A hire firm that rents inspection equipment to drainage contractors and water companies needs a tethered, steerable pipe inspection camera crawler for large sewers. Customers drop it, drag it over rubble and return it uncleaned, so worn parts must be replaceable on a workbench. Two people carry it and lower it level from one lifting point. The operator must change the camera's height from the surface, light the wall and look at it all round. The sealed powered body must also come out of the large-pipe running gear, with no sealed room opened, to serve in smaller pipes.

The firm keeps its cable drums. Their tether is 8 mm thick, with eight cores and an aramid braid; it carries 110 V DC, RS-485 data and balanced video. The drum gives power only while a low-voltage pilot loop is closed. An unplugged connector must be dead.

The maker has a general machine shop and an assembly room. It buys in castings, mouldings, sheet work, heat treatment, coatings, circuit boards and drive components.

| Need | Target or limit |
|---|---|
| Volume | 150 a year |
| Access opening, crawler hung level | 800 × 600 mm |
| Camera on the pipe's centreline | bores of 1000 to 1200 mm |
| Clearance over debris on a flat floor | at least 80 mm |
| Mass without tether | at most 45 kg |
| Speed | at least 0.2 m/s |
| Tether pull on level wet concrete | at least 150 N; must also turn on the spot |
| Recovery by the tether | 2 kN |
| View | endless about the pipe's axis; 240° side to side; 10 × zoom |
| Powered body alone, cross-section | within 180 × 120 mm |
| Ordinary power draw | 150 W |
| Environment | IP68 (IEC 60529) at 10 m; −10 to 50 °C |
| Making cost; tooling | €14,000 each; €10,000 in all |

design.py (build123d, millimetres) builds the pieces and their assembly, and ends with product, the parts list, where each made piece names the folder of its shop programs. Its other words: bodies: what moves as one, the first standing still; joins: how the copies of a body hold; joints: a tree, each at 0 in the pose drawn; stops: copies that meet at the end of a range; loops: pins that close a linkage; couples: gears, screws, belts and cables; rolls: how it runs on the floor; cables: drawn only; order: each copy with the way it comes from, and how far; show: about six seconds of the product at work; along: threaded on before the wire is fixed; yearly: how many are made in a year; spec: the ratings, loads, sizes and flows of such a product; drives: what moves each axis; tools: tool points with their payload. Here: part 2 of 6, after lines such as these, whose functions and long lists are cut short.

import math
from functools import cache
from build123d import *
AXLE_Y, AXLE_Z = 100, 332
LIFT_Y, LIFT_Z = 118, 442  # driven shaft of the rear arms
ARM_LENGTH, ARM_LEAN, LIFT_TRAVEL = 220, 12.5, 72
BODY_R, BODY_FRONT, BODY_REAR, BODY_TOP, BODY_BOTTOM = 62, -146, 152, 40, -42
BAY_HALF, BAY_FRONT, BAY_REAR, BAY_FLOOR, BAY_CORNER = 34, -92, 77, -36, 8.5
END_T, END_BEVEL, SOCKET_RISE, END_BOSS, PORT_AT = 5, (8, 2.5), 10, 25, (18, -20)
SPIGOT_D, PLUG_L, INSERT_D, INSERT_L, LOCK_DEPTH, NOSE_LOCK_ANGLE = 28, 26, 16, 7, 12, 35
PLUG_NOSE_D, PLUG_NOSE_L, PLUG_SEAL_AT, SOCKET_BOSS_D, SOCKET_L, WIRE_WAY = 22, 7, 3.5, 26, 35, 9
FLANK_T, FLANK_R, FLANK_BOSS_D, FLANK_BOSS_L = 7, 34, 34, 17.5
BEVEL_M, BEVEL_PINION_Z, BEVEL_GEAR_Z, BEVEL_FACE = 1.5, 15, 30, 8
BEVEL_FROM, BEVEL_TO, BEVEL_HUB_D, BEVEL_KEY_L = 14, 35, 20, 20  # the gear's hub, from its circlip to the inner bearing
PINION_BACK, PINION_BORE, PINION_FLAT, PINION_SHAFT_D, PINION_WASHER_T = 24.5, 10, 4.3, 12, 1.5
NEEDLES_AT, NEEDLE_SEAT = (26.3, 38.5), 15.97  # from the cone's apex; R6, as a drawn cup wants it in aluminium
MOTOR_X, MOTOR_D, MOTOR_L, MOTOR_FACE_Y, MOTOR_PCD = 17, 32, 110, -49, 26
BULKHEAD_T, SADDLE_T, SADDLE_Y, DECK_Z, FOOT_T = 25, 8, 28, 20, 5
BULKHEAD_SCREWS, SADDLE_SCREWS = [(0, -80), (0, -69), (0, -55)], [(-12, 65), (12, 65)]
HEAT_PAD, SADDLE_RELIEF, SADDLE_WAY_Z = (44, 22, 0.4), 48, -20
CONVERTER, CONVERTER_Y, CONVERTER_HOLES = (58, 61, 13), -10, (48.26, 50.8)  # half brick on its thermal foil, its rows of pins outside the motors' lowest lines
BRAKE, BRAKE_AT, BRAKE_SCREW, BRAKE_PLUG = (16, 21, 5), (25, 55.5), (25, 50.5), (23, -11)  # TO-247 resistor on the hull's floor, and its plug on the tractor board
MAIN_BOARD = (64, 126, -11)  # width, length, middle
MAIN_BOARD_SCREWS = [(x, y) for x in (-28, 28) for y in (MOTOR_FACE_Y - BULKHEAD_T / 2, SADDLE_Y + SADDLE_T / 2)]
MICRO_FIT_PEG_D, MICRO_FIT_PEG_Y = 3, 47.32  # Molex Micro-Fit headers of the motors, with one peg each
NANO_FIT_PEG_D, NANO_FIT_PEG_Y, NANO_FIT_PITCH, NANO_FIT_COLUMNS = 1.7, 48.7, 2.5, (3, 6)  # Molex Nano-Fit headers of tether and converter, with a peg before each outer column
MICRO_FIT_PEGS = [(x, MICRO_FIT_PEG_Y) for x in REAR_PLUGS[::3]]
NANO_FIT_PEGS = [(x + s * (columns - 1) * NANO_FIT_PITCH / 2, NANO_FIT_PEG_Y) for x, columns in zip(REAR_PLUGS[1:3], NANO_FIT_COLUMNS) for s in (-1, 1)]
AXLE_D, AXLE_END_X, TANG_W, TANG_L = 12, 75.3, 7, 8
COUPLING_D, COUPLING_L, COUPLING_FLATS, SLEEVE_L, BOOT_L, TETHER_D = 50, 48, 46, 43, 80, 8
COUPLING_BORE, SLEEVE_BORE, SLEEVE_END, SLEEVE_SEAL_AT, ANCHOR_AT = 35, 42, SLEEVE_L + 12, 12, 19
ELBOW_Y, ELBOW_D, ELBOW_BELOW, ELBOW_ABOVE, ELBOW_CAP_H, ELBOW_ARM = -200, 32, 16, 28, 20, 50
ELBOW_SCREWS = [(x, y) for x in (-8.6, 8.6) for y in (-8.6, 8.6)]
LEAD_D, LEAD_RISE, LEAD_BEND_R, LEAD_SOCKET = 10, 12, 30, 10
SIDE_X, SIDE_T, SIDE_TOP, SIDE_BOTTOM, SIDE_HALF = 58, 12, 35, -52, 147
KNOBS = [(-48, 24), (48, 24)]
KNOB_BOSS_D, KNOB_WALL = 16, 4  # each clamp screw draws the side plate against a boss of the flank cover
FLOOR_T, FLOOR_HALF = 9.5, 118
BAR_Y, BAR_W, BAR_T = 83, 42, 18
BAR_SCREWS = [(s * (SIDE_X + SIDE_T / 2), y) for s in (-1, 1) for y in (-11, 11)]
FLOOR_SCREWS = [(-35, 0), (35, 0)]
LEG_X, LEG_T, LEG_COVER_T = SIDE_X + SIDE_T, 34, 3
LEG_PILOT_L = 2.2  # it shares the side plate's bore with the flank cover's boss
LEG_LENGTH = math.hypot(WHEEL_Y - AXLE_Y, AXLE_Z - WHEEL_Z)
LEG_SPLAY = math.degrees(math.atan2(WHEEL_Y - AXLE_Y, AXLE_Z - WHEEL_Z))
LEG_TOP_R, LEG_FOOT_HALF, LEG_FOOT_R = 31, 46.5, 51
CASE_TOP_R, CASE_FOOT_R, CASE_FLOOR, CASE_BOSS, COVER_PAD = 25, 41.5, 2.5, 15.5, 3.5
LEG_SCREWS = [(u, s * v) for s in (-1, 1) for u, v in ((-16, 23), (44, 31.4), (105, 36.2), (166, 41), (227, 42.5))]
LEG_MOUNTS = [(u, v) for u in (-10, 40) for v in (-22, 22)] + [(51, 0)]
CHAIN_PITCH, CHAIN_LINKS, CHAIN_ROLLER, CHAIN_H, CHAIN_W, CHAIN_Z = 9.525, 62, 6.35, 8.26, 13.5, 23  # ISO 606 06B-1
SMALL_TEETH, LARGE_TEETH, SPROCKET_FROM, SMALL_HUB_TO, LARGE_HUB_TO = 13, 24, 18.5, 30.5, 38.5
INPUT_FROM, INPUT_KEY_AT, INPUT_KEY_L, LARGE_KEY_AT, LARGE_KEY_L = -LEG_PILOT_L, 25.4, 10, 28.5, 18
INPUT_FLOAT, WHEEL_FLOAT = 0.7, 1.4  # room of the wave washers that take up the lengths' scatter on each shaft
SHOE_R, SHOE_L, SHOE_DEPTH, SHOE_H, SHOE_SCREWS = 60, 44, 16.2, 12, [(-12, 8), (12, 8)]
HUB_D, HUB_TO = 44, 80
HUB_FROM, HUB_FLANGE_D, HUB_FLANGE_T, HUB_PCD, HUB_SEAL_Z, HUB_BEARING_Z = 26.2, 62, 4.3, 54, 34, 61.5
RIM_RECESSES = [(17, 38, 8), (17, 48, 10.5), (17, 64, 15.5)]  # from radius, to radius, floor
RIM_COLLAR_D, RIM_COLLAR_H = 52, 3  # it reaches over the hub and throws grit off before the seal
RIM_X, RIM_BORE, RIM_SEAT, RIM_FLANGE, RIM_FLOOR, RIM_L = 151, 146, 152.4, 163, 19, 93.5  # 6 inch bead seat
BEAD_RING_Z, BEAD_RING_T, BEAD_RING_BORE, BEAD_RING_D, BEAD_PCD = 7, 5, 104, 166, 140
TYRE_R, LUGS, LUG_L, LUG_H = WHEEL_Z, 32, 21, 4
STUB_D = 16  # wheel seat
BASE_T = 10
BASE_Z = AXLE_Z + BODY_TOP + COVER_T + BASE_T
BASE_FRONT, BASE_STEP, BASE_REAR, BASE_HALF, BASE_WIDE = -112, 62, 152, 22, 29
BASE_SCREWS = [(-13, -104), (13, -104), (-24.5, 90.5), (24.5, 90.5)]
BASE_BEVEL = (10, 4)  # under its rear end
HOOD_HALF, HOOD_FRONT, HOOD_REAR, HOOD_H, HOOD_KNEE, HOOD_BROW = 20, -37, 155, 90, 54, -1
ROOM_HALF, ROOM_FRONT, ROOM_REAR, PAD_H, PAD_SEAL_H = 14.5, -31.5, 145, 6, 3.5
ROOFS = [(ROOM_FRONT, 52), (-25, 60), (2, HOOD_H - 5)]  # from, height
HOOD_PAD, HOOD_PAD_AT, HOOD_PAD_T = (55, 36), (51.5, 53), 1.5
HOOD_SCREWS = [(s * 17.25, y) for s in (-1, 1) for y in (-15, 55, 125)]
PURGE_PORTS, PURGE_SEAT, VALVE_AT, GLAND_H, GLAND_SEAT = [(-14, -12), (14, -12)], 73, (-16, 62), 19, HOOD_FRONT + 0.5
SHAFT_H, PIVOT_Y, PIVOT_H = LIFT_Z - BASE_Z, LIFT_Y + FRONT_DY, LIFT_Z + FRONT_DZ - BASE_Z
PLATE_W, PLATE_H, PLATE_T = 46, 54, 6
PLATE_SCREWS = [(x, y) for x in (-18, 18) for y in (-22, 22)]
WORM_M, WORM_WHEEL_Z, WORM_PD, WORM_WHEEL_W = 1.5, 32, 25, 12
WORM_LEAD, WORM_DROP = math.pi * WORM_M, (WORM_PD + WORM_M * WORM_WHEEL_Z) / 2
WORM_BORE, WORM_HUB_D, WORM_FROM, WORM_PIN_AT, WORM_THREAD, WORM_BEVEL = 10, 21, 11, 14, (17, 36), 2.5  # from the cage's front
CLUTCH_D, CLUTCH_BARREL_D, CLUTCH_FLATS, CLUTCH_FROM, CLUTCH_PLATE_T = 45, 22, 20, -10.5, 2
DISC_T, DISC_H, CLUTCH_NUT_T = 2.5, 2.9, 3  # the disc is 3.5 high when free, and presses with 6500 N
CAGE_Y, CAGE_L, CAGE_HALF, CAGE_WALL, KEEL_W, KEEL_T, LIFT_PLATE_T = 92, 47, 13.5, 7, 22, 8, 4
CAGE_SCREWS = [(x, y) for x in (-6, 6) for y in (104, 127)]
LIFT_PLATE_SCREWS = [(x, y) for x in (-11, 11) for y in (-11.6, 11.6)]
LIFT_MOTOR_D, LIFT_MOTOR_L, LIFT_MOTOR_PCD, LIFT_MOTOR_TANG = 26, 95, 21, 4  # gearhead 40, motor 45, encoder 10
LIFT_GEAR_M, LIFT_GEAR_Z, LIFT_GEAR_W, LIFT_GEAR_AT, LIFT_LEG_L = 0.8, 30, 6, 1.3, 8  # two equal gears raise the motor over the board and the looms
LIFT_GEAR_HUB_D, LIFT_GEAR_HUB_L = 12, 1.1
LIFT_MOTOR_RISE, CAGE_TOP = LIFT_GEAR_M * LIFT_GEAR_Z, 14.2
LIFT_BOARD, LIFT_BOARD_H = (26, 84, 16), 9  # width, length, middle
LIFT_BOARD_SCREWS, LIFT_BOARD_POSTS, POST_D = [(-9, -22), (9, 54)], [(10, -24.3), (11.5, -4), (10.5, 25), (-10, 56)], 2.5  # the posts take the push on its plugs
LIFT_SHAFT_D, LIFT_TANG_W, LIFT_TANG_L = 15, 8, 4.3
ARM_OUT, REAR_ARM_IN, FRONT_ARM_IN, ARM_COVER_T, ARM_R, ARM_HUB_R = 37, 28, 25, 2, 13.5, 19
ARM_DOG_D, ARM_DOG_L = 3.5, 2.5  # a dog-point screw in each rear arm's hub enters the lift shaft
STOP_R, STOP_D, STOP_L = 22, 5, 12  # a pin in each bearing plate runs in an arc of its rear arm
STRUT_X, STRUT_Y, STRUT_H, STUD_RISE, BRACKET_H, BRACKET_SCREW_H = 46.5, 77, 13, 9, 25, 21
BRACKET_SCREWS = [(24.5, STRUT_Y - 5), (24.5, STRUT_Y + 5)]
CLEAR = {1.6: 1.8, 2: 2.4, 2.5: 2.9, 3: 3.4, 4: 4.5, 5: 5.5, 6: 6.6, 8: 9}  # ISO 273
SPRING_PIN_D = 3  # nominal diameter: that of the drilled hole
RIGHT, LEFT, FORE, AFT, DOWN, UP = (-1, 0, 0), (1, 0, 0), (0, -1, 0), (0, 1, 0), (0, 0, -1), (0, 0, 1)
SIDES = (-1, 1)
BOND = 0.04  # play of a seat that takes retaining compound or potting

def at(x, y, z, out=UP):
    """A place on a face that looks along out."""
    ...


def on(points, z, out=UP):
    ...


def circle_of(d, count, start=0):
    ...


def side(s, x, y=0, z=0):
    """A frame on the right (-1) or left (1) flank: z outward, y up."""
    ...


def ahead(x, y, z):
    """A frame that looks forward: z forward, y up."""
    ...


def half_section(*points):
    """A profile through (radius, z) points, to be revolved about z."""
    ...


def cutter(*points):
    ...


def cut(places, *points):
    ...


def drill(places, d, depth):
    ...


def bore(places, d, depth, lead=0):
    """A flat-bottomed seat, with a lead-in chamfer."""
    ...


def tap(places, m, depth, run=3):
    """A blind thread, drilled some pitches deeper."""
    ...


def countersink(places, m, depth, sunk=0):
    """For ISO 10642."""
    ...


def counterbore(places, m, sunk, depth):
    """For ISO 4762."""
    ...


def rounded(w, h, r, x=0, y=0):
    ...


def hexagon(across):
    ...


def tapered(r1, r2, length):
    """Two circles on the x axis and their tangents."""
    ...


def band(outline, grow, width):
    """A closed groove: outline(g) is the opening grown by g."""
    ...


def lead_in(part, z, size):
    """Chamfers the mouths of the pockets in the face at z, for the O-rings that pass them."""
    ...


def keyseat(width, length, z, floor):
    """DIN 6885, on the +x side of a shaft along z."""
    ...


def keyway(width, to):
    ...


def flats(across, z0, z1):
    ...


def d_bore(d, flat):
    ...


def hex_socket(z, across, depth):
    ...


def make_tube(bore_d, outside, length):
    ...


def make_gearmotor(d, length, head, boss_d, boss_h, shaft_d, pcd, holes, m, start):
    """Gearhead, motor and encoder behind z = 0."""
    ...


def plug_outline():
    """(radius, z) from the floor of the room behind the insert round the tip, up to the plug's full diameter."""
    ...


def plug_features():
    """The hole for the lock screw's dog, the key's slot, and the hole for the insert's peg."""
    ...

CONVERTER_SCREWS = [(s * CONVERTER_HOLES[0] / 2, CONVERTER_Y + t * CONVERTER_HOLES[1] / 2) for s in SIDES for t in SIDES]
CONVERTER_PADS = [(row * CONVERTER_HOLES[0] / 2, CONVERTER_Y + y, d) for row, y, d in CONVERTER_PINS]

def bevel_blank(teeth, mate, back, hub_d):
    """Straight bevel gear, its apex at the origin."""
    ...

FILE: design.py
@cache
def make_bevel_gear():
    """Its hub runs on past the cone's apex, to make room for the key."""
    front, nose = BEVEL_FROM - MOTOR_X, BEVEL_TO - MOTOR_X
    back = nose - 1.5
    with BuildPart() as gear:
        add(bevel_blank(BEVEL_GEAR_Z, BEVEL_PINION_Z, back, 24))
        revolve(half_section((0, front), (BEVEL_HUB_D / 2, front), (BEVEL_HUB_D / 2, back), (7.75, back), (7.75, nose), (0, nose)), Axis.Z)
        bore([at(0, 0, nose)], AXLE_D + 0.02, nose - front, 0.3)
        keyway(4, AXLE_D / 2 + 1.8)
    return gear.part


@cache
def make_bevel_pinion():
    with BuildPart() as gear:
        add(bevel_blank(BEVEL_PINION_Z, BEVEL_GEAR_Z, PINION_BACK, 16))
        extrude(d_bore(PINION_BORE + BOND, PINION_FLAT + BOND / 2), PINION_BACK, mode=Mode.SUBTRACT)
    return gear.part


PINION_SHAFT_FROM, PINION_SHAFT_TO = PINION_BACK - 8.4, AXLE_Y + MOTOR_FACE_Y - 2.5


@cache
def make_pinion_shaft():
    """From the cone's apex. It runs in two needle bearings, so that the motor's shaft in its bore carries torque only."""
    nose, r, start, end = PINION_BORE / 2, PINION_SHAFT_D / 2, PINION_SHAFT_FROM, PINION_SHAFT_TO
    with BuildPart() as shaft:
        revolve(half_section((0, start), (nose - 0.3, start), (nose, start + 0.3), (nose, PINION_BACK), (r, PINION_BACK), (r, end - 0.5), (r - 0.5, end), (0, end)), Axis.Z)
        with Locations((PINION_FLAT, 0, PINION_BACK)):
            Box(3, PINION_BORE, PINION_BACK, align=(Align.MIN, Align.CENTER, Align.MAX), mode=Mode.SUBTRACT)
        extrude(d_bore(6 + BOND, 2.5 + BOND / 2), end, mode=Mode.SUBTRACT)
    return shaft.part


def make_drive_motor():
    return make_gearmotor(MOTOR_D, MOTOR_L, 38, NEEDLE_SEAT - 0.03, 2, 6, MOTOR_PCD, 4, 3, 45)


def motor_wall(y0, thickness, foot_from, foot_to, foot_w):
    """The wall of the bulkhead or the saddle, with its foot."""
    with Locations((0, y0, BAY_FLOOR)):
        Box(2 * BAY_HALF - 0.4, thickness, DECK_Z - BAY_FLOOR, align=(Align.CENTER, Align.MIN, Align.MIN))
    with Locations((0, foot_from, BAY_FLOOR)):
        Box(foot_w, foot_to - foot_from, FOOT_T, align=(Align.CENTER, Align.MIN, Align.MIN))
    tap(on([p for p in MAIN_BOARD_SCREWS if 0 < p[1] - y0 < thickness], DECK_Z), 3, 5.3)


MOTOR_FACES = [ahead(s * MOTOR_X, MOTOR_FACE_Y, 0) for s in SIDES]
MOTOR_SCREWS = [face * p for face in MOTOR_FACES for p in on(circle_of(MOTOR_PCD, 4, 45), BULKHEAD_T)]
HEAT_PAD_SEAT = Pos(0, MOTOR_FACE_Y - BULKHEAD_T / 2, DECK_Z - HEAT_PAD[2])


@cache
def make_motor_bulkhead():
    """One bore holds the pinion's bearings and the motor's boss. It also leads the bridges' heat into the body."""
    front = MOTOR_FACE_Y - BULKHEAD_T
    with BuildPart() as wall:
        motor_wall(front, BULKHEAD_T, front - 10, front, 18)
        bore([face * Pos(0, 0, BULKHEAD_T) for face in MOTOR_FACES], NEEDLE_SEAT, BULKHEAD_T, 0.3)
        counterbore(MOTOR_SCREWS, 3, 5, BULKHEAD_T)
        counterbore(on(BULKHEAD_SCREWS, DECK_Z), 3, DECK_Z - BAY_FLOOR - FOOT_T, DECK_Z - BAY_FLOOR)
        with Locations(HEAT_PAD_SEAT):
            Box(HEAT_PAD[0] + 1, 2 * BULKHEAD_T, 1, align=(Align.CENTER, Align.CENTER, Align.MIN), mode=Mode.SUBTRACT)
    return wall.part


@cache
def make_motor_saddle():
    with BuildPart() as wall:
        motor_wall(SADDLE_Y, SADDLE_T, SADDLE_Y, SADDLE_SCREWS[0][1] + 3.5, 32)
        bore([ahead(s * MOTOR_X, SADDLE_Y, 0) for s in SIDES], MOTOR_D - 0.4, SADDLE_T, 0.3)
        bore([ahead(0, SADDLE_Y, SADDLE_WAY_Z), at(0, SADDLE_Y + SADDLE_T, SADDLE_WAY_Z, AFT)], 12, SADDLE_T / 2, 0.5)  # for the leads of converter and sonde
        bore(on(SADDLE_SCREWS, BAY_FLOOR + FOOT_T), CLEAR[3], FOOT_T)
        with Locations((0, SADDLE_Y, DECK_Z)):
            Box(SADDLE_RELIEF, 4 * SADDLE_T, 2, mode=Mode.SUBTRACT)  # the board touches only round its screws
    return wall.part


@cache
def make_converter():
    """Its board lies on the four posts."""
    high = CONVERTER[2]
    with BuildPart() as converter:
        extrude(rounded(*CONVERTER[:2], 2, 0, CONVERTER_Y), high - 0.5)
        with Locations(*CONVERTER_SCREWS):
            Cylinder(3, high, align=(Align.CENTER, Align.CENTER, Align.MIN))
        for x, y, d in CONVERTER_PADS:
            with Locations((x, y)):
                Cylinder(d / 2, high + 3.3, align=(Align.CENTER, Align.CENTER, Align.MIN))
        bore(on(CONVERTER_SCREWS, high), CLEAR[3], high)
    return converter.part


@cache
def make_brake_resistor():
    with BuildPart() as resistor:  # its two leads are cropped and soldered to their cable
        extrude(rounded(*BRAKE[:2], 1, *BRAKE_AT), BRAKE[2])
        bore([at(*BRAKE_SCREW, BRAKE[2])], 3.6, BRAKE[2])
    return resistor.part


def bare_board(size, holes, hole_d):
    with BuildPart() as board:
        extrude(rounded(size[0], size[1], 2, 0, size[2]), 1.6)
        bore(on(holes, 1.6), hole_d, 1.6)
    return board.part


@cache
def make_tractor_board():
    with BuildPart() as board:
        add(bare_board(MAIN_BOARD, MAIN_BOARD_SCREWS, 3.2))
        bore(on(MICRO_FIT_PEGS, 1.6), MICRO_FIT_PEG_D, 1.6)
        bore(on(NANO_FIT_PEGS, 1.6), NANO_FIT_PEG_D, 1.6)
    return board.part


@cache
def make_converter_board():
    with BuildPart() as board:
        add(bare_board((*CONVERTER[:2], CONVERTER_Y), CONVERTER_SCREWS, 3.2))
        for x, y, d in CONVERTER_PADS:
            bore([at(x, y, 1.6)], d + 0.2, 1.6)
    return board.part


@cache
def make_block(w, length, h):
    with BuildPart() as block:
        extrude(rounded(w, length, 2), h)
    return block.part


SLEEVE_SCREW = at(COUPLING_D / 2, 0, 7, LEFT)
ANCHOR = at(0, -20, COUPLING_L + ANCHOR_AT, AFT)  # the tether's aramid braid is tied round this pin, which the sleeve shuts in
SLEEVE_DIMPLE = Location((0, 0, COUPLING_L), (0, 0, -NOSE_LOCK_ANGLE)) * SLEEVE_SCREW * Pos(0, 0, (SLEEVE_BORE - COUPLING_D) / 2)


@cache
def make_tether_coupling():
    """From the tail socket's mouth, outward."""
    r, nose, groove, end = COUPLING_D / 2, SLEEVE_BORE / 2 - 0.03, COUPLING_L + SLEEVE_SEAL_AT, COUPLING_L + ANCHOR_AT + 8
    with BuildPart() as coupling:
        revolve(half_section(*plug_outline(), (SPIGOT_D / 2 - 0.03, 0), (21, 0), (21, 3), (r, 7), (r, COUPLING_L - 1), (r - 1, COUPLING_L), (nose, COUPLING_L), (nose, groove - 1), (nose - 1.1, groove - 1), (nose - 1.1, groove + 1), (nose, groove + 1),
                             (nose, end - 1), (nose - 1, end), (COUPLING_BORE / 2, end), (COUPLING_BORE / 2, 6), (WIRE_WAY / 2, 6)), Axis.Z)
        with Locations(*[(s * (COUPLING_FLATS / 2 + 5), 0, COUPLING_L / 2) for s in SIDES]):
            Box(10, COUPLING_D, COUPLING_L + 2, mode=Mode.SUBTRACT)
        plug_features()
        drill([SLEEVE_DIMPLE], 4.2, 1.3)
        bore([ANCHOR * Pos(0, 0, SLEEVE_BORE)], 8.1, SLEEVE_BORE + 2)
    return coupling.part


@cache
def make_coupling_sleeve():
    r, room = COUPLING_D / 2, SLEEVE_BORE / 2
    with BuildPart() as sleeve:
        revolve(half_section((room + 1, 0), (r - 1, 0), (r, 1), (r, SLEEVE_L - 9), (r - 1, SLEEVE_L - 9), (r - 1, SLEEVE_L - 6), (r, SLEEVE_L - 6), (r, SLEEVE_L - 1), (r - 1, SLEEVE_L), (17, SLEEVE_L), (17, SLEEVE_END - 1), (16, SLEEVE_END),
                             (0, SLEEVE_END), (0, SLEEVE_END - 8), (12.5, SLEEVE_END - 8), (12.5, SLEEVE_L - 4), (room, SLEEVE_L - 4), (room, 1)), Axis.Z)
        bore([at(0, 0, SLEEVE_END)], 16, 8)  # M16 x 1.5
        bore([SLEEVE_SCREW], 4, 6)
    return sleeve.part


@cache
def make_tether_gland():
    with BuildPart() as gland:  # body, seal and dome nut as one solid
        revolve(half_section((0, -6), (7.3, -6), (8, -5.3), (8, 0), (8.6, 0), (8.6, 16), (7.5, 19), (5.5, 21), (0, 21)), Axis.Z)
        for z, height in ((0, 5), (6, 7.5)):
            extrude(Pos(0, 0, z) * hexagon(18), height)
        Hole(TETHER_D / 2)
    return gland.part


BOOT_BORE = [(17, 0), (16.9, 13), (4.5, BOOT_L - 6), (TETHER_D / 2, BOOT_L)]


@cache
def make_tether_boot():
    with BuildPart() as boot:
        revolve(half_section(*BOOT_BORE, (8.5, BOOT_L), (22.5, 12), (23, 0)), Axis.Z)
    return boot.part


ELBOW_REACH = BODY_FRONT - END_BOSS - ELBOW_Y
ELBOW_PORT = Location((0, 0, -2), (0, 0, -50)) * at(0, -ELBOW_D / 2, 0, FORE)


@cache
def make_elbow_spigot():
    with BuildPart() as plug:
        revolve(half_section(*plug_outline(), (SPIGOT_D / 2 - 0.03, ELBOW_REACH - 16.5), (10 - BOND / 2, ELBOW_REACH - 16.5), (10 - BOND / 2, ELBOW_REACH - 4.5), (9.5, ELBOW_REACH - 4), (WIRE_WAY / 2, ELBOW_REACH - 4)), Axis.Z)
        plug_features()
    return plug.part


@cache
def make_elbow_body():
    r = ELBOW_D / 2
    with BuildPart() as elbow:
        revolve(half_section((0, -ELBOW_BELOW), (r, -ELBOW_BELOW), (r, ELBOW_ABOVE), (9, ELBOW_ABOVE), (9, ELBOW_ABOVE - 1.15), (7.3, ELBOW_ABOVE - 1.15), (7, ELBOW_ABOVE - 1.45), (7, -8), (0, -8)), Axis.Z)
        fillet(elbow.edges().sort_by(Axis.Z)[0], 9)
        bore([at(0, r, 0, AFT)], 20, r - 4)
        bore([ELBOW_PORT], 5, r - 5)
        bore([ELBOW_PORT], 8, 2.5)
        tap(on(ELBOW_SCREWS, ELBOW_ABOVE), 3, 6)
    return elbow.part


@cache
def make_elbow_cap():
    with BuildPart() as cap:
        with BuildSketch() as outline:
            Circle(ELBOW_D / 2)
            with Locations((0, ELBOW_ARM / 2)):
                Rectangle(18, ELBOW_ARM)
            fillet([v for v in outline.vertices() if 1 < v.Y < ELBOW_D], 3.5)
        extrude(amount=ELBOW_CAP_H)
        chamfer(cap.edges().group_by(Axis.Z)[-1], 1)
        with Locations((0, ELBOW_D / 2 + 0.5, 0)):
            Box(30, ELBOW_ARM, 4, align=(Align.CENTER, Align.MIN, Align.MIN), mode=Mode.SUBTRACT)
        Cylinder(6.97, 4, align=(Align.CENTER, Align.CENTER, Align.MAX))
        drill([at(0, 0, -4, DOWN)], 10, LEAD_RISE + 7)
        bore([at(0, ELBOW_ARM, LEAD_RISE, AFT)], LEAD_D + 0.05, LEAD_SOCKET, 0.5)
        drill([at(0, ELBOW_ARM, LEAD_RISE, AFT)], 7, ELBOW_ARM - 2)
        counterbore(on(ELBOW_SCREWS, ELBOW_CAP_H), 3, 5, ELBOW_CAP_H)
    return cap.part


# The lead runs from the floor of the elbow cap's socket back and up to the floor of the gland's.
LEAD_START = (0, ELBOW_Y + ELBOW_ARM - LEAD_SOCKET, AXLE_Z + SOCKET_RISE + ELBOW_ABOVE + LEAD_RISE)
LEAD_RUN, LEAD_CLIMB, LEAD_ENDS = GLAND_SEAT - 2 - LEAD_START[1], BASE_Z + GLAND_H - LEAD_START[2], (14, 17)


@cache
def make_lead_tube():
    with BuildPart() as tube:
        with BuildLine() as path:
            FilletPolyline((0, 0, 0), (0, LEAD_ENDS[0], 0), (0, LEAD_RUN - LEAD_ENDS[1], LEAD_CLIMB), (0, LEAD_RUN, LEAD_CLIMB), radius=LEAD_BEND_R)
        with BuildSketch(Plane.XZ):
            Circle(LEAD_D / 2)
            Circle(LEAD_D / 2 - 1, mode=Mode.SUBTRACT)
        sweep(path=path.line)
    return tube.part


@cache
def make_gland():
    with BuildPart() as gland:
        with BuildSketch():
            RegularPolygon(7.5, 6, major_radius=False)
        extrude(amount=8)
        Cylinder(6, 5, align=(Align.CENTER, Align.CENTER, Align.MAX))
        bore([at(0, 0, 8)], LEAD_D, 6)
        Hole(3.5)
    return gland.part


# ================================================================ cradle
def leg_frame(t):
    """On a side plate: x runs down the leg from the tractor's axle to the wheel's."""
    return Location((t * AXLE_Y, 0, 0), (0, 0, t * LEG_SPLAY - 90))


SIDE_SCREWS = [leg_frame(t) * at(u, v, 0, DOWN) for t in SIDES for u, v in LEG_MOUNTS]


@cache
def make_side_plate():
    with BuildPart() as plate:
        with BuildSketch() as outline:
            half = [(SIDE_HALF, SIDE_BOTTOM), (SIDE_HALF, -14), (124, 27), (108, SIDE_TOP)]
            Polygon(*half, *[(-x, y) for x, y in half[::-1]], align=None)
            fillet(outline.vertices(), 5)
        extrude(amount=SIDE_T)
        chamfer(plate.edges().group_by(Axis.Z)[-1], 1)
        bore(on([(-AXLE_Y, 0), (AXLE_Y, 0)], 0, DOWN), FLANK_BOSS_D + 0.05, SIDE_T, 0.5)
        extrude(rounded(138, 42, 8.5, 0, -20), SIDE_T - 3, mode=Mode.SUBTRACT)  # lightening
        extrude(rounded(70, 40, 8.5, 0, 8), SIDE_T - 3, mode=Mode.SUBTRACT)
        counterbore(SIDE_SCREWS, 5, 5.5, SIDE_T)
        bore(on(KNOBS, 0, DOWN), KNOB_BOSS_D + 1, SIDE_T - KNOB_WALL, 0.5)
        bore(on(KNOBS, SIDE_T), CLEAR[8], SIDE_T)
        tap([at(t * BAR_Y + y, SIDE_BOTTOM, SIDE_T / 2, FORE) for t in SIDES for x, y in BAR_SCREWS[:2]], 5, 9.5)
    return plate.part


@cache
def make_cradle_floor():
    with BuildPart() as floor:
        extrude(rounded(2 * SIDE_X - 0.4, 2 * FLOOR_HALF, 8), FLOOR_T)
        extrude(rounded(96, 124, 10), FLOOR_T, mode=Mode.SUBTRACT)  # window for the sonde
        countersink(on([(x, t * BAR_Y) for t in SIDES for x, y in FLOOR_SCREWS], FLOOR_T), 5, FLOOR_T)
    return floor.part


@cache
def make_cross_bar():
    with BuildPart() as bar:
        extrude(rounded(2 * LEG_X - 1, BAR_W, 3), BAR_T)
        extrude(Pos(0, 0, 4) * rounded(52, BAR_W - 10, 6), BAR_T, mode=Mode.SUBTRACT)  # lightening
        counterbore(on(BAR_SCREWS, 0, DOWN), 5, 6, BAR_T)
        tap(on(FLOOR_SCREWS, BAR_T), 5, 12)
    return bar.part


@cache
def make_knob():
    with BuildPart() as knob:
        revolve(half_section((0, -12), (3.4, -12), (4, -11.4), (4, 0), (10, 0), (10, 7), (9, 8), (0, 8)), Axis.Z)
        hex_socket(8, 6, 4)
    return knob.part


def leg_outline():
    with BuildSketch() as outline:
        slope = (LEG_FOOT_HALF - LEG_TOP_R) / LEG_LENGTH
        add(tapered(LEG_TOP_R, LEG_FOOT_HALF + 60 * slope, LEG_LENGTH + 60))
        with BuildSketch(mode=Mode.INTERSECT):
            with Locations((LEG_LENGTH, 0)):
                Circle(LEG_FOOT_R)
                Rectangle(600, 120, align=(Align.MAX, Align.CENTER))
        fillet([v for v in outline.vertices() if v.X > LEG_LENGTH and abs(v.Y) > 20], 5)
    return outline.sketch


def case_outline(grow):
    return tapered(CASE_TOP_R + grow, CASE_FOOT_R + grow, LEG_LENGTH)


def sprocket_radius(teeth):
    return CHAIN_PITCH / 2 / math.sin(math.pi / teeth)


def chain_path(shoe_y):
    """The chain's arcs and runs, anticlockwise from the small sprocket: the length of each in pitches, and its point at a share of it."""
    radii = (sprocket_radius(SMALL_TEETH), sprocket_radius(LARGE_TEETH), -SHOE_R - CHAIN_H / 2 - 0.2)
    centres = (Vector(0, 0), Vector(LEG_LENGTH, 0), Vector(LEG_LENGTH / 2, shoe_y + SHOE_R))
    normals = []
    for k in range(3):
        span = centres[(k + 1) % 3] - centres[k]
        normals.append(math.atan2(span.Y, span.X) - math.acos((radii[k] - radii[(k + 1) % 3]) / span.length))
    spot = lambda k, a: centres[k % 3] + Vector(math.cos(a), math.sin(a)) * radii[k % 3]
    pieces = []
    for k in range(3):
        way = math.copysign(1, radii[k])
        wrap = way * (way * (normals[k] - normals[k - 1]) % math.tau)
        pieces.append((abs(wrap) / 2 / math.asin(CHAIN_PITCH / 2 / abs(radii[k])), lambda f, k=k, wrap=wrap: spot(k, normals[k - 1] + f * wrap)))
        a, b = spot(k, normals[k]), spot(k + 1, normals[k])
        pieces.append(((b - a).length / CHAIN_PITCH, lambda f, a=a, b=b: a + (b - a) * f))
    return pieces


def taut_shoe():
    """The y of the shoe's face, from the line of the sprockets' centres, at which it takes up all slack."""
    low, high = -10, 28
    for _ in range(30):
        middle = (low + high) / 2
        low, high = (middle, high) if sum(n for n, _ in chain_path(middle)) > CHAIN_LINKS else (low, middle)
    return low


def chain_pins():
    pins, passed = [], 0
    for count, point in chain_path(SHOE_Y):
        pins += [point((k - passed) / count) for k in range(len(pins), CHAIN_LINKS) if k < passed + count]
        passed += count
    return pins


SHOE_Y = taut_shoe()
PINS = chain_pins()
SMALL_PHASE = math.degrees(math.atan2(PINS[2].Y, PINS[2].X))
LARGE_PHASE = (lambda p: math.degrees(math.atan2(p.Y, p.X - LEG_LENGTH)))(max(PINS, key=lambda p: p.X))
# The shoe's back lies on the wall of the case, which takes its load; shims between them take up the chain's wear.
CASE_TAPER = math.asin((CASE_FOOT_R - CASE_TOP_R) / LEG_LENGTH)
SHOE = Rot(0, 0, math.degrees(CASE_TAPER)) * Pos(LEG_LENGTH / 2 * math.cos(CASE_TAPER) + (SHOE_Y + SHOE_R) * math.sin(CASE_TAPER), CASE_TOP_R - SHOE_DEPTH)
SHOE_BOLTS = [tuple((SHOE * Pos(x, y)).position)[:2] for x, y in SHOE_SCREWS]


@cache
def make_leg():
    top, foot, pilot = at(0, 0, CASE_BOSS), at(LEG_LENGTH, 0, CASE_BOSS), FLANK_BOSS_D / 2
    with BuildPart() as leg:
        extrude(leg_outline(), LEG_T)
        fillet(leg.edges().group_by(Axis.Z)[0], 2)
        add(cutter((0, -LEG_PILOT_L), (pilot - 0.5, -LEG_PILOT_L), (pilot, 0.5 - LEG_PILOT_L), (pilot, 0), (0, 0)))
        extrude(Pos(0, 0, CASE_BOSS) * case_outline(0), LEG_T, mode=Mode.SUBTRACT)
        lead_in(leg, LEG_T, 0.6)
        with BuildSketch(Plane.XY.offset(CASE_FLOOR)) as well:  # lightening
            add(case_outline(0))
            Rectangle(2 * 47, 100, mode=Mode.SUBTRACT)
            with Locations(LEG_MOUNTS[-1]):
                Circle(5.5, mode=Mode.SUBTRACT)
            with Locations((LEG_LENGTH - 25, 0)):
                Rectangle(100, 100, align=(Align.MIN, Align.CENTER), mode=Mode.SUBTRACT)
            with Locations(((SHOE_BOLTS[0][0] + SHOE_BOLTS[1][0]) / 2, SHOE_BOLTS[0][1] - 6)):
                Rectangle(SHOE_L - 6, 40, align=(Align.CENTER, Align.MIN), mode=Mode.SUBTRACT)
            fillet(well.vertices(), 6.5)
        extrude(amount=CASE_BOSS, mode=Mode.SUBTRACT)
        bore([top], 26, 5, 0.3)
        bore([top], 23, CASE_BOSS)
        bore([at(0, 0, -LEG_PILOT_L, DOWN)], 25, 9.5 + LEG_PILOT_L, 0.5)
        bore([foot], 42, 12, 0.5)
        bore([foot], 34, 13)
        tap(on(LEG_SCREWS, LEG_T), 3, 7)
        tap(on(LEG_MOUNTS, 0, DOWN), 5, 11)
        tap(on(SHOE_BOLTS, CASE_BOSS), 4, 9.5)
    return leg.part


HUB_HOLES = circle_of(HUB_PCD, 6, 30)
HUB_SCREWS = [(LEG_LENGTH + x, y) for x, y in HUB_HOLES]

@cache
def make_leg_cover():
    with BuildPart() as cover:
        extrude(leg_outline(), LEG_COVER_T)
        extrude(case_outline(-0.1), -COVER_PAD)
        extrude(Pos(0, 0, -0.7) * band(case_outline, -0.15, 2), -2, dir=UP, mode=Mode.SUBTRACT)
        bore([at(0, 0, -COVER_PAD, DOWN)], 24, 5, 0.3)
        bore([at(0, 0, -COVER_PAD, DOWN)], 20, 5.4)
        bore([at(LEG_LENGTH, 0, -COVER_PAD, DOWN)], HUB_D + 0.05, COVER_PAD + LEG_COVER_T, 0.8)
        extrude(Pos(44, 0, -COVER_PAD) * tapered(25, 32.5, 92), COVER_PAD + 1, dir=UP, mode=Mode.SUBTRACT)  # room for the shoe's screws
        tap(on(HUB_SCREWS, -COVER_PAD, DOWN), 3, 4.5, run=1.6)
        bore(on(LEG_SCREWS, LEG_COVER_T), CLEAR[3], LEG_COVER_T)
    return cover.part


INPUT_SLOT_TO = AXLE_END_X + 0.3 - LEG_X


@cache
def make_input_shaft():
    """Its seal and the axle's face each other in a room that is packed with grease; the side plate's bore round both bosses keeps grit out of it."""
    end, collar, slot_half = INPUT_FROM, SPROCKET_FROM - INPUT_FLOAT, TANG_W / 2 + 0.1
    with BuildPart() as shaft:
        revolve(half_section((0, end), (8, end), (8.5, end + 0.5), (8.5, CASE_BOSS), (9.9, CASE_BOSS), (9.9, collar), (7.5, collar), (7.5, 34.8), (7, 35.3), (0, 35.3)), Axis.Z)
        with BuildSketch(Plane.YZ):
            half = [(slot_half + 0.5, end), (slot_half, end + 0.5), (slot_half, INPUT_SLOT_TO)]
            Polygon(*half, *[(-y, z) for y, z in half[::-1]], align=None)
        extrude(amount=10, both=True, mode=Mode.SUBTRACT)
        keyseat(5, INPUT_KEY_L + 5, INPUT_KEY_AT, 4.5)
    return shaft.part


RIM_AT = RIM_X - LEG_X


@cache
def make_wheel_shaft():
    end = RIM_AT + RIM_FLOOR - 0.5
    with BuildPart() as shaft:
        revolve(half_section((0, 3.7), (9.5, 3.7), (10, 4.2), (10, CASE_BOSS), (12.5, CASE_BOSS), (12.5, SPROCKET_FROM), (10, SPROCKET_FROM), (10, RIM_AT - 0.6), (9.6, RIM_AT), (STUB_D / 2 - 0.02, RIM_AT), (STUB_D / 2 - 0.02, end - 0.5), (STUB_D / 2 - 0.5, end), (0, end)), Axis.Z)
        keyseat(6, LARGE_KEY_L, LARGE_KEY_AT, 6.5)
        keyseat(5, 16, RIM_AT + 9.3, STUB_D / 2 - 3)
        tap([at(0, 0, end)], 8, 16)
        drill([at(0, 0, 3.7, DOWN)], 9, 60)  # lightening
    return shaft.part


@cache
def make_hub_housing():
    """It passes through the leg's cover from inside, and an O-ring seals it in the cover's bore."""
    r, flange, groove, seat, length = HUB_D / 2, HUB_FLANGE_D / 2, HUB_SEAL_Z - HUB_FROM, HUB_BEARING_Z + 7 + WHEEL_FLOAT - HUB_FROM, HUB_TO - HUB_FROM
    with BuildPart() as hub:
        revolve(half_section((17.5, 0), (flange, 0), (flange, HUB_FLANGE_T), (r, HUB_FLANGE_T), (r, groove - 1), (r - 1.1, groove - 1), (r - 1.1, groove + 1), (r, groove + 1), (r, length - 1), (r - 1, length), (18, length), (17.5, length - 0.5),
                             (17.5, length - 7.5), (14, length - 7.5), (14, seat), (16, seat), (16, seat - 9), (17.5, seat - 10.5)), Axis.Z)
        countersink(on(HUB_HOLES, 0, DOWN), 3, HUB_FLANGE_T)
    return hub.part


@cache
def make_shaft_spacer():
    return make_tube(20.1, 23.5, HUB_BEARING_Z - LARGE_HUB_TO)


@cache
def make_sprocket(teeth, bore_d, hub_d, nose_d, hub_to, key_w, key_depth):
    """Teeth to ISO 606, a gap on +x."""
    p, seat, flank = sprocket_radius(teeth), 0.515 * CHAIN_ROLLER, 0.12 * CHAIN_ROLLER * (teeth + 2)
    t = math.radians(62 - 45 / teeth)
    end = Vector(p - seat * math.cos(t), seat * math.sin(t))
    centre = Vector(p - (seat + flank) * math.cos(t), (seat + flank) * math.sin(t))
    along = lambda a: centre + (end - centre).rotate(Axis.Z, math.degrees(a / flank))
    flip = lambda v: Vector(v.X, -v.Y)
    with BuildPart() as sprocket:
        with BuildSketch(Plane.XY.offset(CHAIN_Z - 2.65)):
            Circle(p + 1.8)
            with BuildSketch(mode=Mode.PRIVATE) as gap:
                with BuildLine():
                    ThreePointArc(end, (p - seat, 0), flip(end))
                    ThreePointArc(flip(end), flip(along(2)), flip(along(4)))
                    Polyline(flip(along(4)), (p + 5, 0), along(4))
                    ThreePointArc(along(4), along(2), end)
                make_face()
            with PolarLocations(0, teeth):
                add(gap.sketch, mode=Mode.SUBTRACT)
        extrude(amount=5.3)
        revolve(half_section((0, SPROCKET_FROM), (hub_d / 2, SPROCKET_FROM), (hub_d / 2, hub_to - 1), (nose_d / 2, hub_to - 1), (nose_d / 2, hub_to), (0, hub_to)), Axis.Z)
        Hole(bore_d / 2)
        keyway(key_w, bore_d / 2 + key_depth)
    return sprocket.part


def make_small_sprocket():
    return make_sprocket(SMALL_TEETH, 15, 28, 17.8, SMALL_HUB_TO, 5, 2.3)


def make_large_sprocket():
    return make_sprocket(LARGE_TEETH, 20, 32, 28, LARGE_HUB_TO, 6, 2.8)


@cache
def make_chain():
    with BuildPart() as chain:  # inner plates, rollers, outer plates and pins as one solid
        for inner, (z0, z1) in ((0, (2.86, 4.3)), (1, (4.3, 5.4))):
            links = [(p, q) for p, q in zip(PINS, PINS[1:] + PINS[:1])][inner::2]
            places = [Location((p + q) / 2, (0, 0, math.degrees(math.atan2(q.Y - p.Y, q.X - p.X)))) for p, q in links]
            with BuildSketch(Plane.XY.offset(z0), Plane.XY.offset(-z1)):
                with Locations(*places):
                    SlotCenterToCenter(CHAIN_PITCH, CHAIN_H - 0.2 * inner - 0.1)
            extrude(amount=z1 - z0)
        with Locations(*PINS):
            Cylinder(CHAIN_ROLLER / 2, 6)
            Cylinder(1.64, CHAIN_W)
    return chain.part


@cache
def make_chain_shoe():
    """Its crown at the origin."""
    with BuildPart() as shoe:
        with BuildSketch() as outline:
            with Locations((0, SHOE_R)):
                Circle(SHOE_R)
            Rectangle(SHOE_L, SHOE_DEPTH, align=(Align.CENTER, Align.MIN), mode=Mode.INTERSECT)
            fillet(outline.vertices(), 2)
            with Locations(*[(x, y + 2) for x, y in SHOE_SCREWS]):
                SlotCenterToCenter(4, CLEAR[4], rotation=90, mode=Mode.SUBTRACT)
        extrude(amount=SHOE_H)
    return shoe.part


# ================================================================ wheels
VALVE_SEAT = at(RIM_SEAT / 2, 0, 62, LEFT)


@cache
def make_rim():
    seat, back, hub, collar = RIM_SEAT / 2, BEAD_RING_Z + BEAD_RING_T, HUB_D / 2 + 0.5, RIM_COLLAR_D / 2
    with BuildPart() as rim:
        revolve(half_section((STUB_D / 2 + 0.5, 0), (hub, 0), (hub, -RIM_COLLAR_H), (collar, -RIM_COLLAR_H), (collar, 0), (BEAD_RING_BORE / 2 - 0.1, BEAD_RING_Z), (BEAD_RING_BORE / 2 - 0.1, back), (seat - 1, back), (seat, back + 1), (seat, RIM_L - 3.5), (RIM_FLANGE / 2, RIM_L - 3.5), (RIM_FLANGE / 2, RIM_L - 1), (RIM_FLANGE / 2 - 1, RIM_L),
                             (RIM_BORE / 2 + 1, RIM_L), (RIM_BORE / 2, RIM_L - 1), (RIM_BORE / 2, RIM_FLOOR), (STUB_D / 2, RIM_FLOOR), (STUB_D / 2, 0.5)), Axis.Z)
        for inner, outer, floor in RIM_RECESSES:
            cut([at(0, 0, floor)], (inner, 0), (outer, 0), (outer, RIM_FLOOR), (inner, RIM_FLOOR))
        keyway(5, STUB_D / 2 + 2.3)
        bore(on(circle_of(BEAD_PCD, 6), RIM_FLOOR), 4, RIM_FLOOR)
        bore([VALVE_SEAT], 8, 4)  # M8 x 1
    return rim.part


@cache
def make_bead_ring():
    with BuildPart() as ring:
        revolve(half_section((BEAD_RING_BORE / 2, 0), (BEAD_RING_D / 2 - 1.5, 0), (BEAD_RING_D / 2, 1.5), (BEAD_RING_D / 2, BEAD_RING_T), (BEAD_RING_BORE / 2, BEAD_RING_T)), Axis.Z)
        counterbore(on(circle_of(BEAD_PCD, 6), 0, DOWN), 4, 3.5, BEAD_RING_T)
    return ring.part


@cache
def make_valve():
    """It is screwed in from the rim's bore once the tyre is on, and ends under the bead seat."""
    with BuildPart() as valve:
        revolve(half_section((0, -0.2), (3.6, -0.2), (4, -0.6), (4, -3.5), (3.85, -3.5), (3.85, -22), (0, -22)), Axis.Z)
        extrude(Pos(0, 0, -3.5) * hexagon(11), -5)
    return valve.part


BEAD_GRIP = 0.8  # by which the bead stretches onto its seat


def tyre_section(swell):
    """The carcass, grown by swell from the shoulder to the crown."""
    bead, crown = RIM_SEAT / 2, TYRE_R - LUG_H + swell
    shoulder, wall = (146 + swell, 39), (126, 57 + swell / 3)
    with BuildSketch(Plane.XZ) as section:
        with BuildLine():
            ThreePointArc(shoulder, (crown, 0), (shoulder[0], -shoulder[1]))
            ThreePointArc((139, 38), (TYRE_R - LUG_H - 6, 0), (139, -38))
            for s in SIDES:
                ThreePointArc((shoulder[0], s * shoulder[1]), (139 + 0.7 * swell, s * (50.5 + 0.7 * swell)), (wall[0], s * wall[1]))
                ThreePointArc((wall[0], s * wall[1]), (110, s * 57.2), (95, s * 51))
                ThreePointArc((95, s * 51), (92, s * 51.3), (89, s * 48.5))  # rib that guards the rim
                Polyline((89, s * 48.5), (bead + 7.5, s * 39), (bead - BEAD_GRIP, s * 39), (bead - BEAD_GRIP, s * 32), (bead + 9, s * 32))
                ThreePointArc((bead + 9, s * 32), (116, s * 52), (139, s * 38))
        make_face()
    return section.sketch


LUG_ROWS = ((0, 19, 0), (27, 19, 27), (-27, 19, -27), (55, 24, 50), (-55, 24, -50))  # middle, width, sipe


@cache
def make_tyre():
    with BuildPart(mode=Mode.PRIVATE) as lugs:
        with BuildSketch(Plane.YZ.offset(127)):
            for z, width, _ in LUG_ROWS:
                with Locations((0, z)):
                    Rectangle(LUG_L, width)
        extrude(amount=40)
        revolve(Rot(0, 0, -20) * tyre_section(LUG_H), Axis.Z, 40, mode=Mode.INTERSECT)
        with BuildSketch(Plane.YZ.offset(140)):  # a zigzag sipe across each lug
            for _, _, z in LUG_ROWS:
                wave = [(2 * (-1) ** k, z - 6 + 4 * k) for k in range(4)]
                Polygon(*[(y + 0.9, z) for y, z in wave], *[(y - 0.9, z) for y, z in wave[::-1]], align=None)
        extrude(amount=20, mode=Mode.SUBTRACT)
    with BuildPart() as pitch:
        revolve(Rot(0, 0, -180 / LUGS) * tyre_section(0), Axis.Z, 360 / LUGS)
        add(lugs.part)
    skin = [f for f in pitch.faces() if abs(abs(math.degrees(math.atan2(f.center().Y, f.center().X))) - 180 / LUGS) > 0.01]
    return Part([Solid(Shell([Rot(0, 0, k * 360 / LUGS) * f for k in range(LUGS) for f in skin]))])


# ================================================================ elevator
def room_outline(grow):
    return rounded(2 * (ROOM_HALF + grow), ROOM_REAR - ROOM_FRONT + 2 * grow, 8.5 + grow, 0, (ROOM_FRONT + ROOM_REAR) / 2)


def keel_outline(grow):
    return rounded(KEEL_W + 2 * grow, CAGE_L + 2 * grow, 5 + grow, 0, CAGE_L / 2)


BRACKET_BOLTS = [(s * x, y) for s in SIDES for x, y in BRACKET_SCREWS]
WORM_H = SHAFT_H - WORM_DROP


@cache
def make_elevator_base():
    half = [(BASE_HALF - 4, BASE_FRONT), (BASE_HALF, BASE_FRONT + 4), (BASE_HALF, BASE_STEP - 7), (BASE_WIDE, BASE_STEP), (BASE_WIDE, BASE_REAR - 4), (BASE_WIDE - 4, BASE_REAR)]
    with BuildPart() as base:
        with BuildSketch() as outline:
            Polygon(*half, *[(-x, y) for x, y in half[::-1]], align=None)
            fillet([v for v in outline.vertices() if 0 < v.Y < BASE_STEP - 1], 8.5)
        extrude(amount=-BASE_T)
        with BuildSketch(Plane.YZ):
            Polygon((BASE_REAR - BASE_BEVEL[0], -BASE_T), (BASE_REAR, -BASE_T), (BASE_REAR, BASE_BEVEL[1] - BASE_T), align=None)
        extrude(amount=BASE_WIDE, both=True, mode=Mode.SUBTRACT)
        extrude(room_outline(-0.05), PAD_H)
        chamfer(base.edges().group_by(Axis.Z)[-1], 0.5)
        extrude(Pos(0, 0, PAD_SEAL_H - 1) * band(room_outline, -0.15, 2), 2, dir=UP, mode=Mode.SUBTRACT)
        extrude(Pos(0, CAGE_Y, PAD_H) * keel_outline(0.03), KEEL_T, dir=DOWN, mode=Mode.SUBTRACT)
        lead_in(base, PAD_H, 0.5)
        with Locations(*[(x, y, PAD_H) for x, y in LIFT_BOARD_SCREWS]):
            Cylinder(2.75, LIFT_BOARD_H - PAD_H, align=(Align.CENTER, Align.CENTER, Align.MIN))
        with Locations(*[(x, y, PAD_H) for x, y in LIFT_BOARD_POSTS]):
            Cylinder(POST_D / 2, LIFT_BOARD_H - PAD_H, align=(Align.CENTER, Align.CENTER, Align.MIN))
        tap(on(LIFT_BOARD_SCREWS, LIFT_BOARD_H), 2.5, 5.5)
        counterbore(on(BASE_SCREWS, 0), 4, 4, BASE_T)
        extrude(Pos(0, 0, -BASE_T) * rounded(23, 110, 6.5, 0, 25), BASE_T - 1, dir=UP, mode=Mode.SUBTRACT)  # lightening
        counterbore(on(HOOD_SCREWS + BRACKET_BOLTS, -BASE_T, DOWN), 3, 4, BASE_T)
        counterbore(on(CAGE_SCREWS, -BASE_T, DOWN), 4, 4.5, BASE_T)
    return base.part


@cache
def make_elevator_housing():
    with BuildPart() as hood:
        with BuildSketch(Plane.YZ) as outline:
            Polygon((HOOD_FRONT, 0), (150.5, 0), (150.5, 12), (HOOD_REAR, 22), (HOOD_REAR, HOOD_H), (HOOD_BROW, HOOD_H), (HOOD_FRONT, HOOD_KNEE), align=None)
            fillet([v for v in outline.vertices() if abs(v.Y - HOOD_KNEE) < 0.1 or v.X > 150 and v.Y > 20], 16)
            fillet([v for v in outline.vertices() if abs(v.Y - 12) < 0.1], 10)
        extrude(amount=HOOD_HALF, both=True)
        fillet([e for e in hood.edges() if abs(abs(e.center().X) - HOOD_HALF) < 0.01 and e.center().Z > 1], 2)
        for start, height in ROOFS:
            extrude(rounded(2 * ROOM_HALF, ROOM_REAR - start, 8.5, 0, (ROOM_REAR + start) / 2), height, mode=Mode.SUBTRACT)
        lead_in(hood, 0, 0.6)
        for s in SIDES:
            shaft = side(s, HOOD_HALF, LIFT_Y, SHAFT_H)
            extrude(side(s, HOOD_HALF, *HOOD_PAD_AT) * rounded(*HOOD_PAD, 5), HOOD_PAD_T)
            bore([side(s, HOOD_HALF, STRUT_Y, BRACKET_SCREW_H)], 3, 8)
            bore([shaft], 30, 6, 0.5)
            bore([shaft * p for p in on(PLATE_SCREWS, 0)], 3, 8)
            bore([side(s, HOOD_HALF, PIVOT_Y, PIVOT_H)], 10, 6)  # M10 x 1
        bore([ahead(0, HOOD_FRONT, GLAND_H)], 20, GLAND_SEAT - HOOD_FRONT)
        bore([ahead(0, HOOD_FRONT, GLAND_H)], 12, 8)  # M12 x 1.5
        tap(on(HOOD_SCREWS, 0, DOWN), 3, 7)
        bore(on(PURGE_PORTS, HOOD_H), 7.5, HOOD_H - PURGE_SEAT)
        bore(on(PURGE_PORTS, PURGE_SEAT), 4, 8)
        drill(on(PURGE_PORTS, PURGE_SEAT), 3.3, PURGE_SEAT - ROOFS[1][1] + 1)
        bore([side(-1, HOOD_HALF, *VALVE_AT)], 12, 3)
        bore([side(-1, HOOD_HALF, *VALVE_AT)], 8, 6)
    return hood.part


STOP_PINS = [circle_of(2 * STOP_R, 1, 90 + s * (ARM_LEAN + LIFT_TRAVEL / 2))[0] for s in SIDES]  # the front one of the two takes the pin


@cache
def make_bearing_plate():
    inside = ROOM_HALF - HOOD_HALF
    with BuildPart() as plate:
        extrude(rounded(PLATE_W, PLATE_H, 5), PLATE_T)
        fillet(plate.edges().group_by(Axis.Z)[-1], 1)
        add(cutter((0, inside), (14.5, inside), (14.97, inside + 0.47), (14.97, 0), (0, 0)))
        cut([at(0, 0, 0)], (16.5, 0), (18.5, 0), (18.5, 1.15), (16.5, 1.15))
        bore([at(0, 0, inside, DOWN)], 24, 5, 0.3)
        bore([at(0, 0, PLATE_T)], 24, 5, 0.3)
        bore([at(0, 0, PLATE_T)], 20, 12)
        counterbore(on(PLATE_SCREWS, PLATE_T), 3, 3, PLATE_T)
        bore(on(STOP_PINS, PLATE_T), STOP_D, PLATE_T)
    return plate.part


@cache
def make_lift_shaft():
    r, end = LIFT_SHAFT_D / 2, ARM_OUT + LIFT_TANG_L
    with BuildPart() as shaft:
        revolve(half_section((0, -end), (r - 0.6, -end), (r, 0.6 - end), (r, 0.05 - ROOM_HALF), (8.75, 0.05 - ROOM_HALF), (8.75, CLUTCH_FROM), (r, CLUTCH_FROM), (r, end - 0.6), (r - 0.6, end), (0, end)), Axis.Z)
        keyseat(4, 20, 1, r - 2.5)
        flats(LIFT_TANG_W, ARM_OUT - 0.2, end)
        flats(LIFT_TANG_W, -end, 0.2 - ARM_OUT)
        bore([at(-r, 0, s * (ARM_OUT + REAR_ARM_IN) / 2, RIGHT) for s in SIDES], ARM_DOG_D + 0.2, ARM_DOG_L)
    return shaft.part


DISC_AT = WORM_WHEEL_W / 2 + CLUTCH_PLATE_T
CLUTCH_THREAD = (DISC_AT + DISC_H - 0.9, ROOM_HALF - 0.55)


@cache
def make_clutch_hub():
    """From the middle of the wheel; M22 x 1."""
    r, face, (relief, end) = CLUTCH_BARREL_D / 2, -WORM_WHEEL_W / 2, CLUTCH_THREAD
    with BuildPart() as hub:
        revolve(half_section((0, CLUTCH_FROM), (CLUTCH_D / 2 - 1, CLUTCH_FROM), (CLUTCH_D / 2, CLUTCH_FROM + 1), (CLUTCH_D / 2, face), (r, face), (r, relief - 1.2), (r - 0.7, relief - 1.2), (r - 0.7, relief), (r, relief), (r, end - 0.5), (r - 0.5, end),
                             (8.9, end), (8.9, ROOM_HALF - 0.05), (0, ROOM_HALF - 0.05)), Axis.Z)
        bore([at(0, 0, CLUTCH_FROM, DOWN)], LIFT_SHAFT_D + 0.02, 30, 0.3)
        keyway(4, LIFT_SHAFT_D / 2 + 1.7)
        flats(CLUTCH_FLATS, -face - 0.5, ROOM_HALF)
    return hub.part


@cache
def make_clutch_plate():
    with BuildPart() as plate:
        with BuildSketch():
            Circle(CLUTCH_D / 2)
            with BuildSketch(mode=Mode.SUBTRACT):
                Circle(CLUTCH_BARREL_D / 2 + 0.15)
                Rectangle(CLUTCH_D, CLUTCH_FLATS + 0.25, mode=Mode.INTERSECT)
        extrude(amount=CLUTCH_PLATE_T)
    return plate.part


def worm_gap(z):
    """A tooth gap of the wheel at z, as the worm's thread generates it, with 0.2 of backlash."""
    pitch, worm, flank = WORM_M * WORM_WHEEL_Z / 2, WORM_PD / 2, math.tan(math.radians(20))
    deepest = math.sqrt((worm + WORM_M) ** 2 - z ** 2) - worm

    def point(s, depth):
        radius = math.hypot(worm + depth, z)
        along = s * (WORM_LEAD / 4 + 0.1 - (radius - worm) * flank) + WORM_M / 2 * math.asin(z / radius)
        touch = depth / (s * flank * (worm + depth) / radius + WORM_M / 2 * z / radius ** 2)
        return Vector(pitch - depth, touch, z).rotate(Axis.Z, math.degrees((along - touch) / pitch))

    left, right = [[point(s, deepest + k * (-1.5 * WORM_M - deepest) / 2) for k in range(3)] for s in SIDES]
    root = [Vector(p.X, p.Y).normalized() * (pitch - deepest - 0.25 * WORM_M) + Vector(0, 0, z) for p in (right[0], left[0])]
    return Wire([Edge.make_three_point_arc(*left), Edge.make_line(left[2], right[2]), Edge.make_three_point_arc(*right[::-1]), *Wire.make_polygon([right[0], *root, left[0]], close=False).edges()])


@cache
def make_worm_wheel():
    """Throated, so that it touches the worm along lines; a gap on +x."""
    half, throat, outside = WORM_WHEEL_W / 2, WORM_M * (WORM_WHEEL_Z / 2 + 1), WORM_M * (WORM_WHEEL_Z / 2 + 1.5)
    gap = Solid.make_loft([worm_gap(k * (half + 0.2) / 2) for k in range(-2, 3)])
    with BuildPart() as wheel:
        Cylinder(outside, WORM_WHEEL_W)
        Torus(WORM_DROP, WORM_DROP - throat, mode=Mode.SUBTRACT)
        with PolarLocations(0, WORM_WHEEL_Z):
            add(gap, mode=Mode.SUBTRACT)
        Hole(CLUTCH_BARREL_D / 2 + 0.02)
    return wheel.part


WORM_GROOVE_AT = LIFT_Y - CAGE_Y - 2.5 * WORM_LEAD  # on +x, where a thread then stands under the wheel's middle
WORM_PIN = at(WORM_HUB_D / 2, 0, WORM_PIN_AT, LEFT)


@cache
def make_worm():
    """Single start, right hand, lead angle 3.4 degrees; z runs aft from the cage's front."""
    tip, root, (start, end) = WORM_PD / 2 + WORM_M, WORM_PD / 2 - 1.25 * WORM_M, WORM_THREAD
    gap = lambda r: WORM_LEAD / 4 + (r - WORM_PD / 2) * math.tan(math.radians(20))
    z0 = WORM_GROOVE_AT
    turn = Solid.sweep(half_section((root, z0 - gap(root)), (tip + 0.3, z0 - gap(tip + 0.3)), (tip + 0.3, z0 + gap(tip + 0.3)), (root, z0 + gap(root))).face(), Wire(Edge.make_helix(WORM_LEAD, WORM_LEAD, WORM_PD / 2, center=(0, 0, z0))), is_frenet=True)
    with BuildPart() as worm:
        revolve(half_section((0, WORM_FROM), (WORM_HUB_D / 2, WORM_FROM), (WORM_HUB_D / 2, start), (tip, start + WORM_BEVEL), (tip, end - WORM_BEVEL), (WORM_HUB_D / 2, end), (0, end)), Axis.Z)
        for k in range(6):
            add(Pos(0, 0, k * WORM_LEAD) * turn, mode=Mode.SUBTRACT)
        bore([at(0, 0, WORM_FROM, DOWN)], WORM_BORE + 0.02, end)
        bore([WORM_PIN], SPRING_PIN_D, WORM_HUB_D)
    return worm.part


@cache
def make_worm_shaft():
    """It is pushed in from behind; its head keeps the rear bearing in, the hub of its gear the front one."""
    r, head, step, end = WORM_BORE / 2, CAGE_L + 0.2, LIFT_GEAR_HUB_L - LIFT_GEAR_AT, -LIFT_GEAR_AT - LIFT_GEAR_W
    with BuildPart() as shaft:
        revolve(half_section((0, end), (2.7, end), (3, end + 0.3), (3, step), (r - 0.4, step), (r, step + 0.4), (r, head), (6, head), (6, head + 1.5), (0, head + 1.5)), Axis.Z)
        flats(LIFT_MOTOR_TANG, end, step)
        bore([WORM_PIN], SPRING_PIN_D, WORM_HUB_D)
    return shaft.part


@cache
def make_worm_cage():
    """On the worm's axis, from its front face. Each wall holds a ball bearing and backs a thrust bearing; the keel lies in a pocket of the base."""
    pad = PAD_H - WORM_H
    ends = [ahead(0, 0, 0), at(0, CAGE_L, 0, AFT)]
    with BuildPart() as cage:
        extrude(Pos(0, 0, pad - KEEL_T) * keel_outline(0), KEEL_T + 0.1)
        for y, top in ((0, CAGE_TOP), (CAGE_L - CAGE_WALL, 13)):
            with Locations((0, y, pad + 0.1)):
                Box(2 * CAGE_HALF, CAGE_WALL, top - pad - 0.1, align=(Align.CENTER, Align.MIN, Align.MIN))
        bore(ends, 19, 5, 0.3)
        bore(ends, 15, CAGE_WALL)
        tap([ends[0] * p for p in on(LIFT_PLATE_SCREWS, 0)], 2.5, 4.7)
        bore([at(x, y - CAGE_Y, pad + 0.1) for x, y in CAGE_SCREWS], 4, KEEL_T + 0.1)
    return cage.part
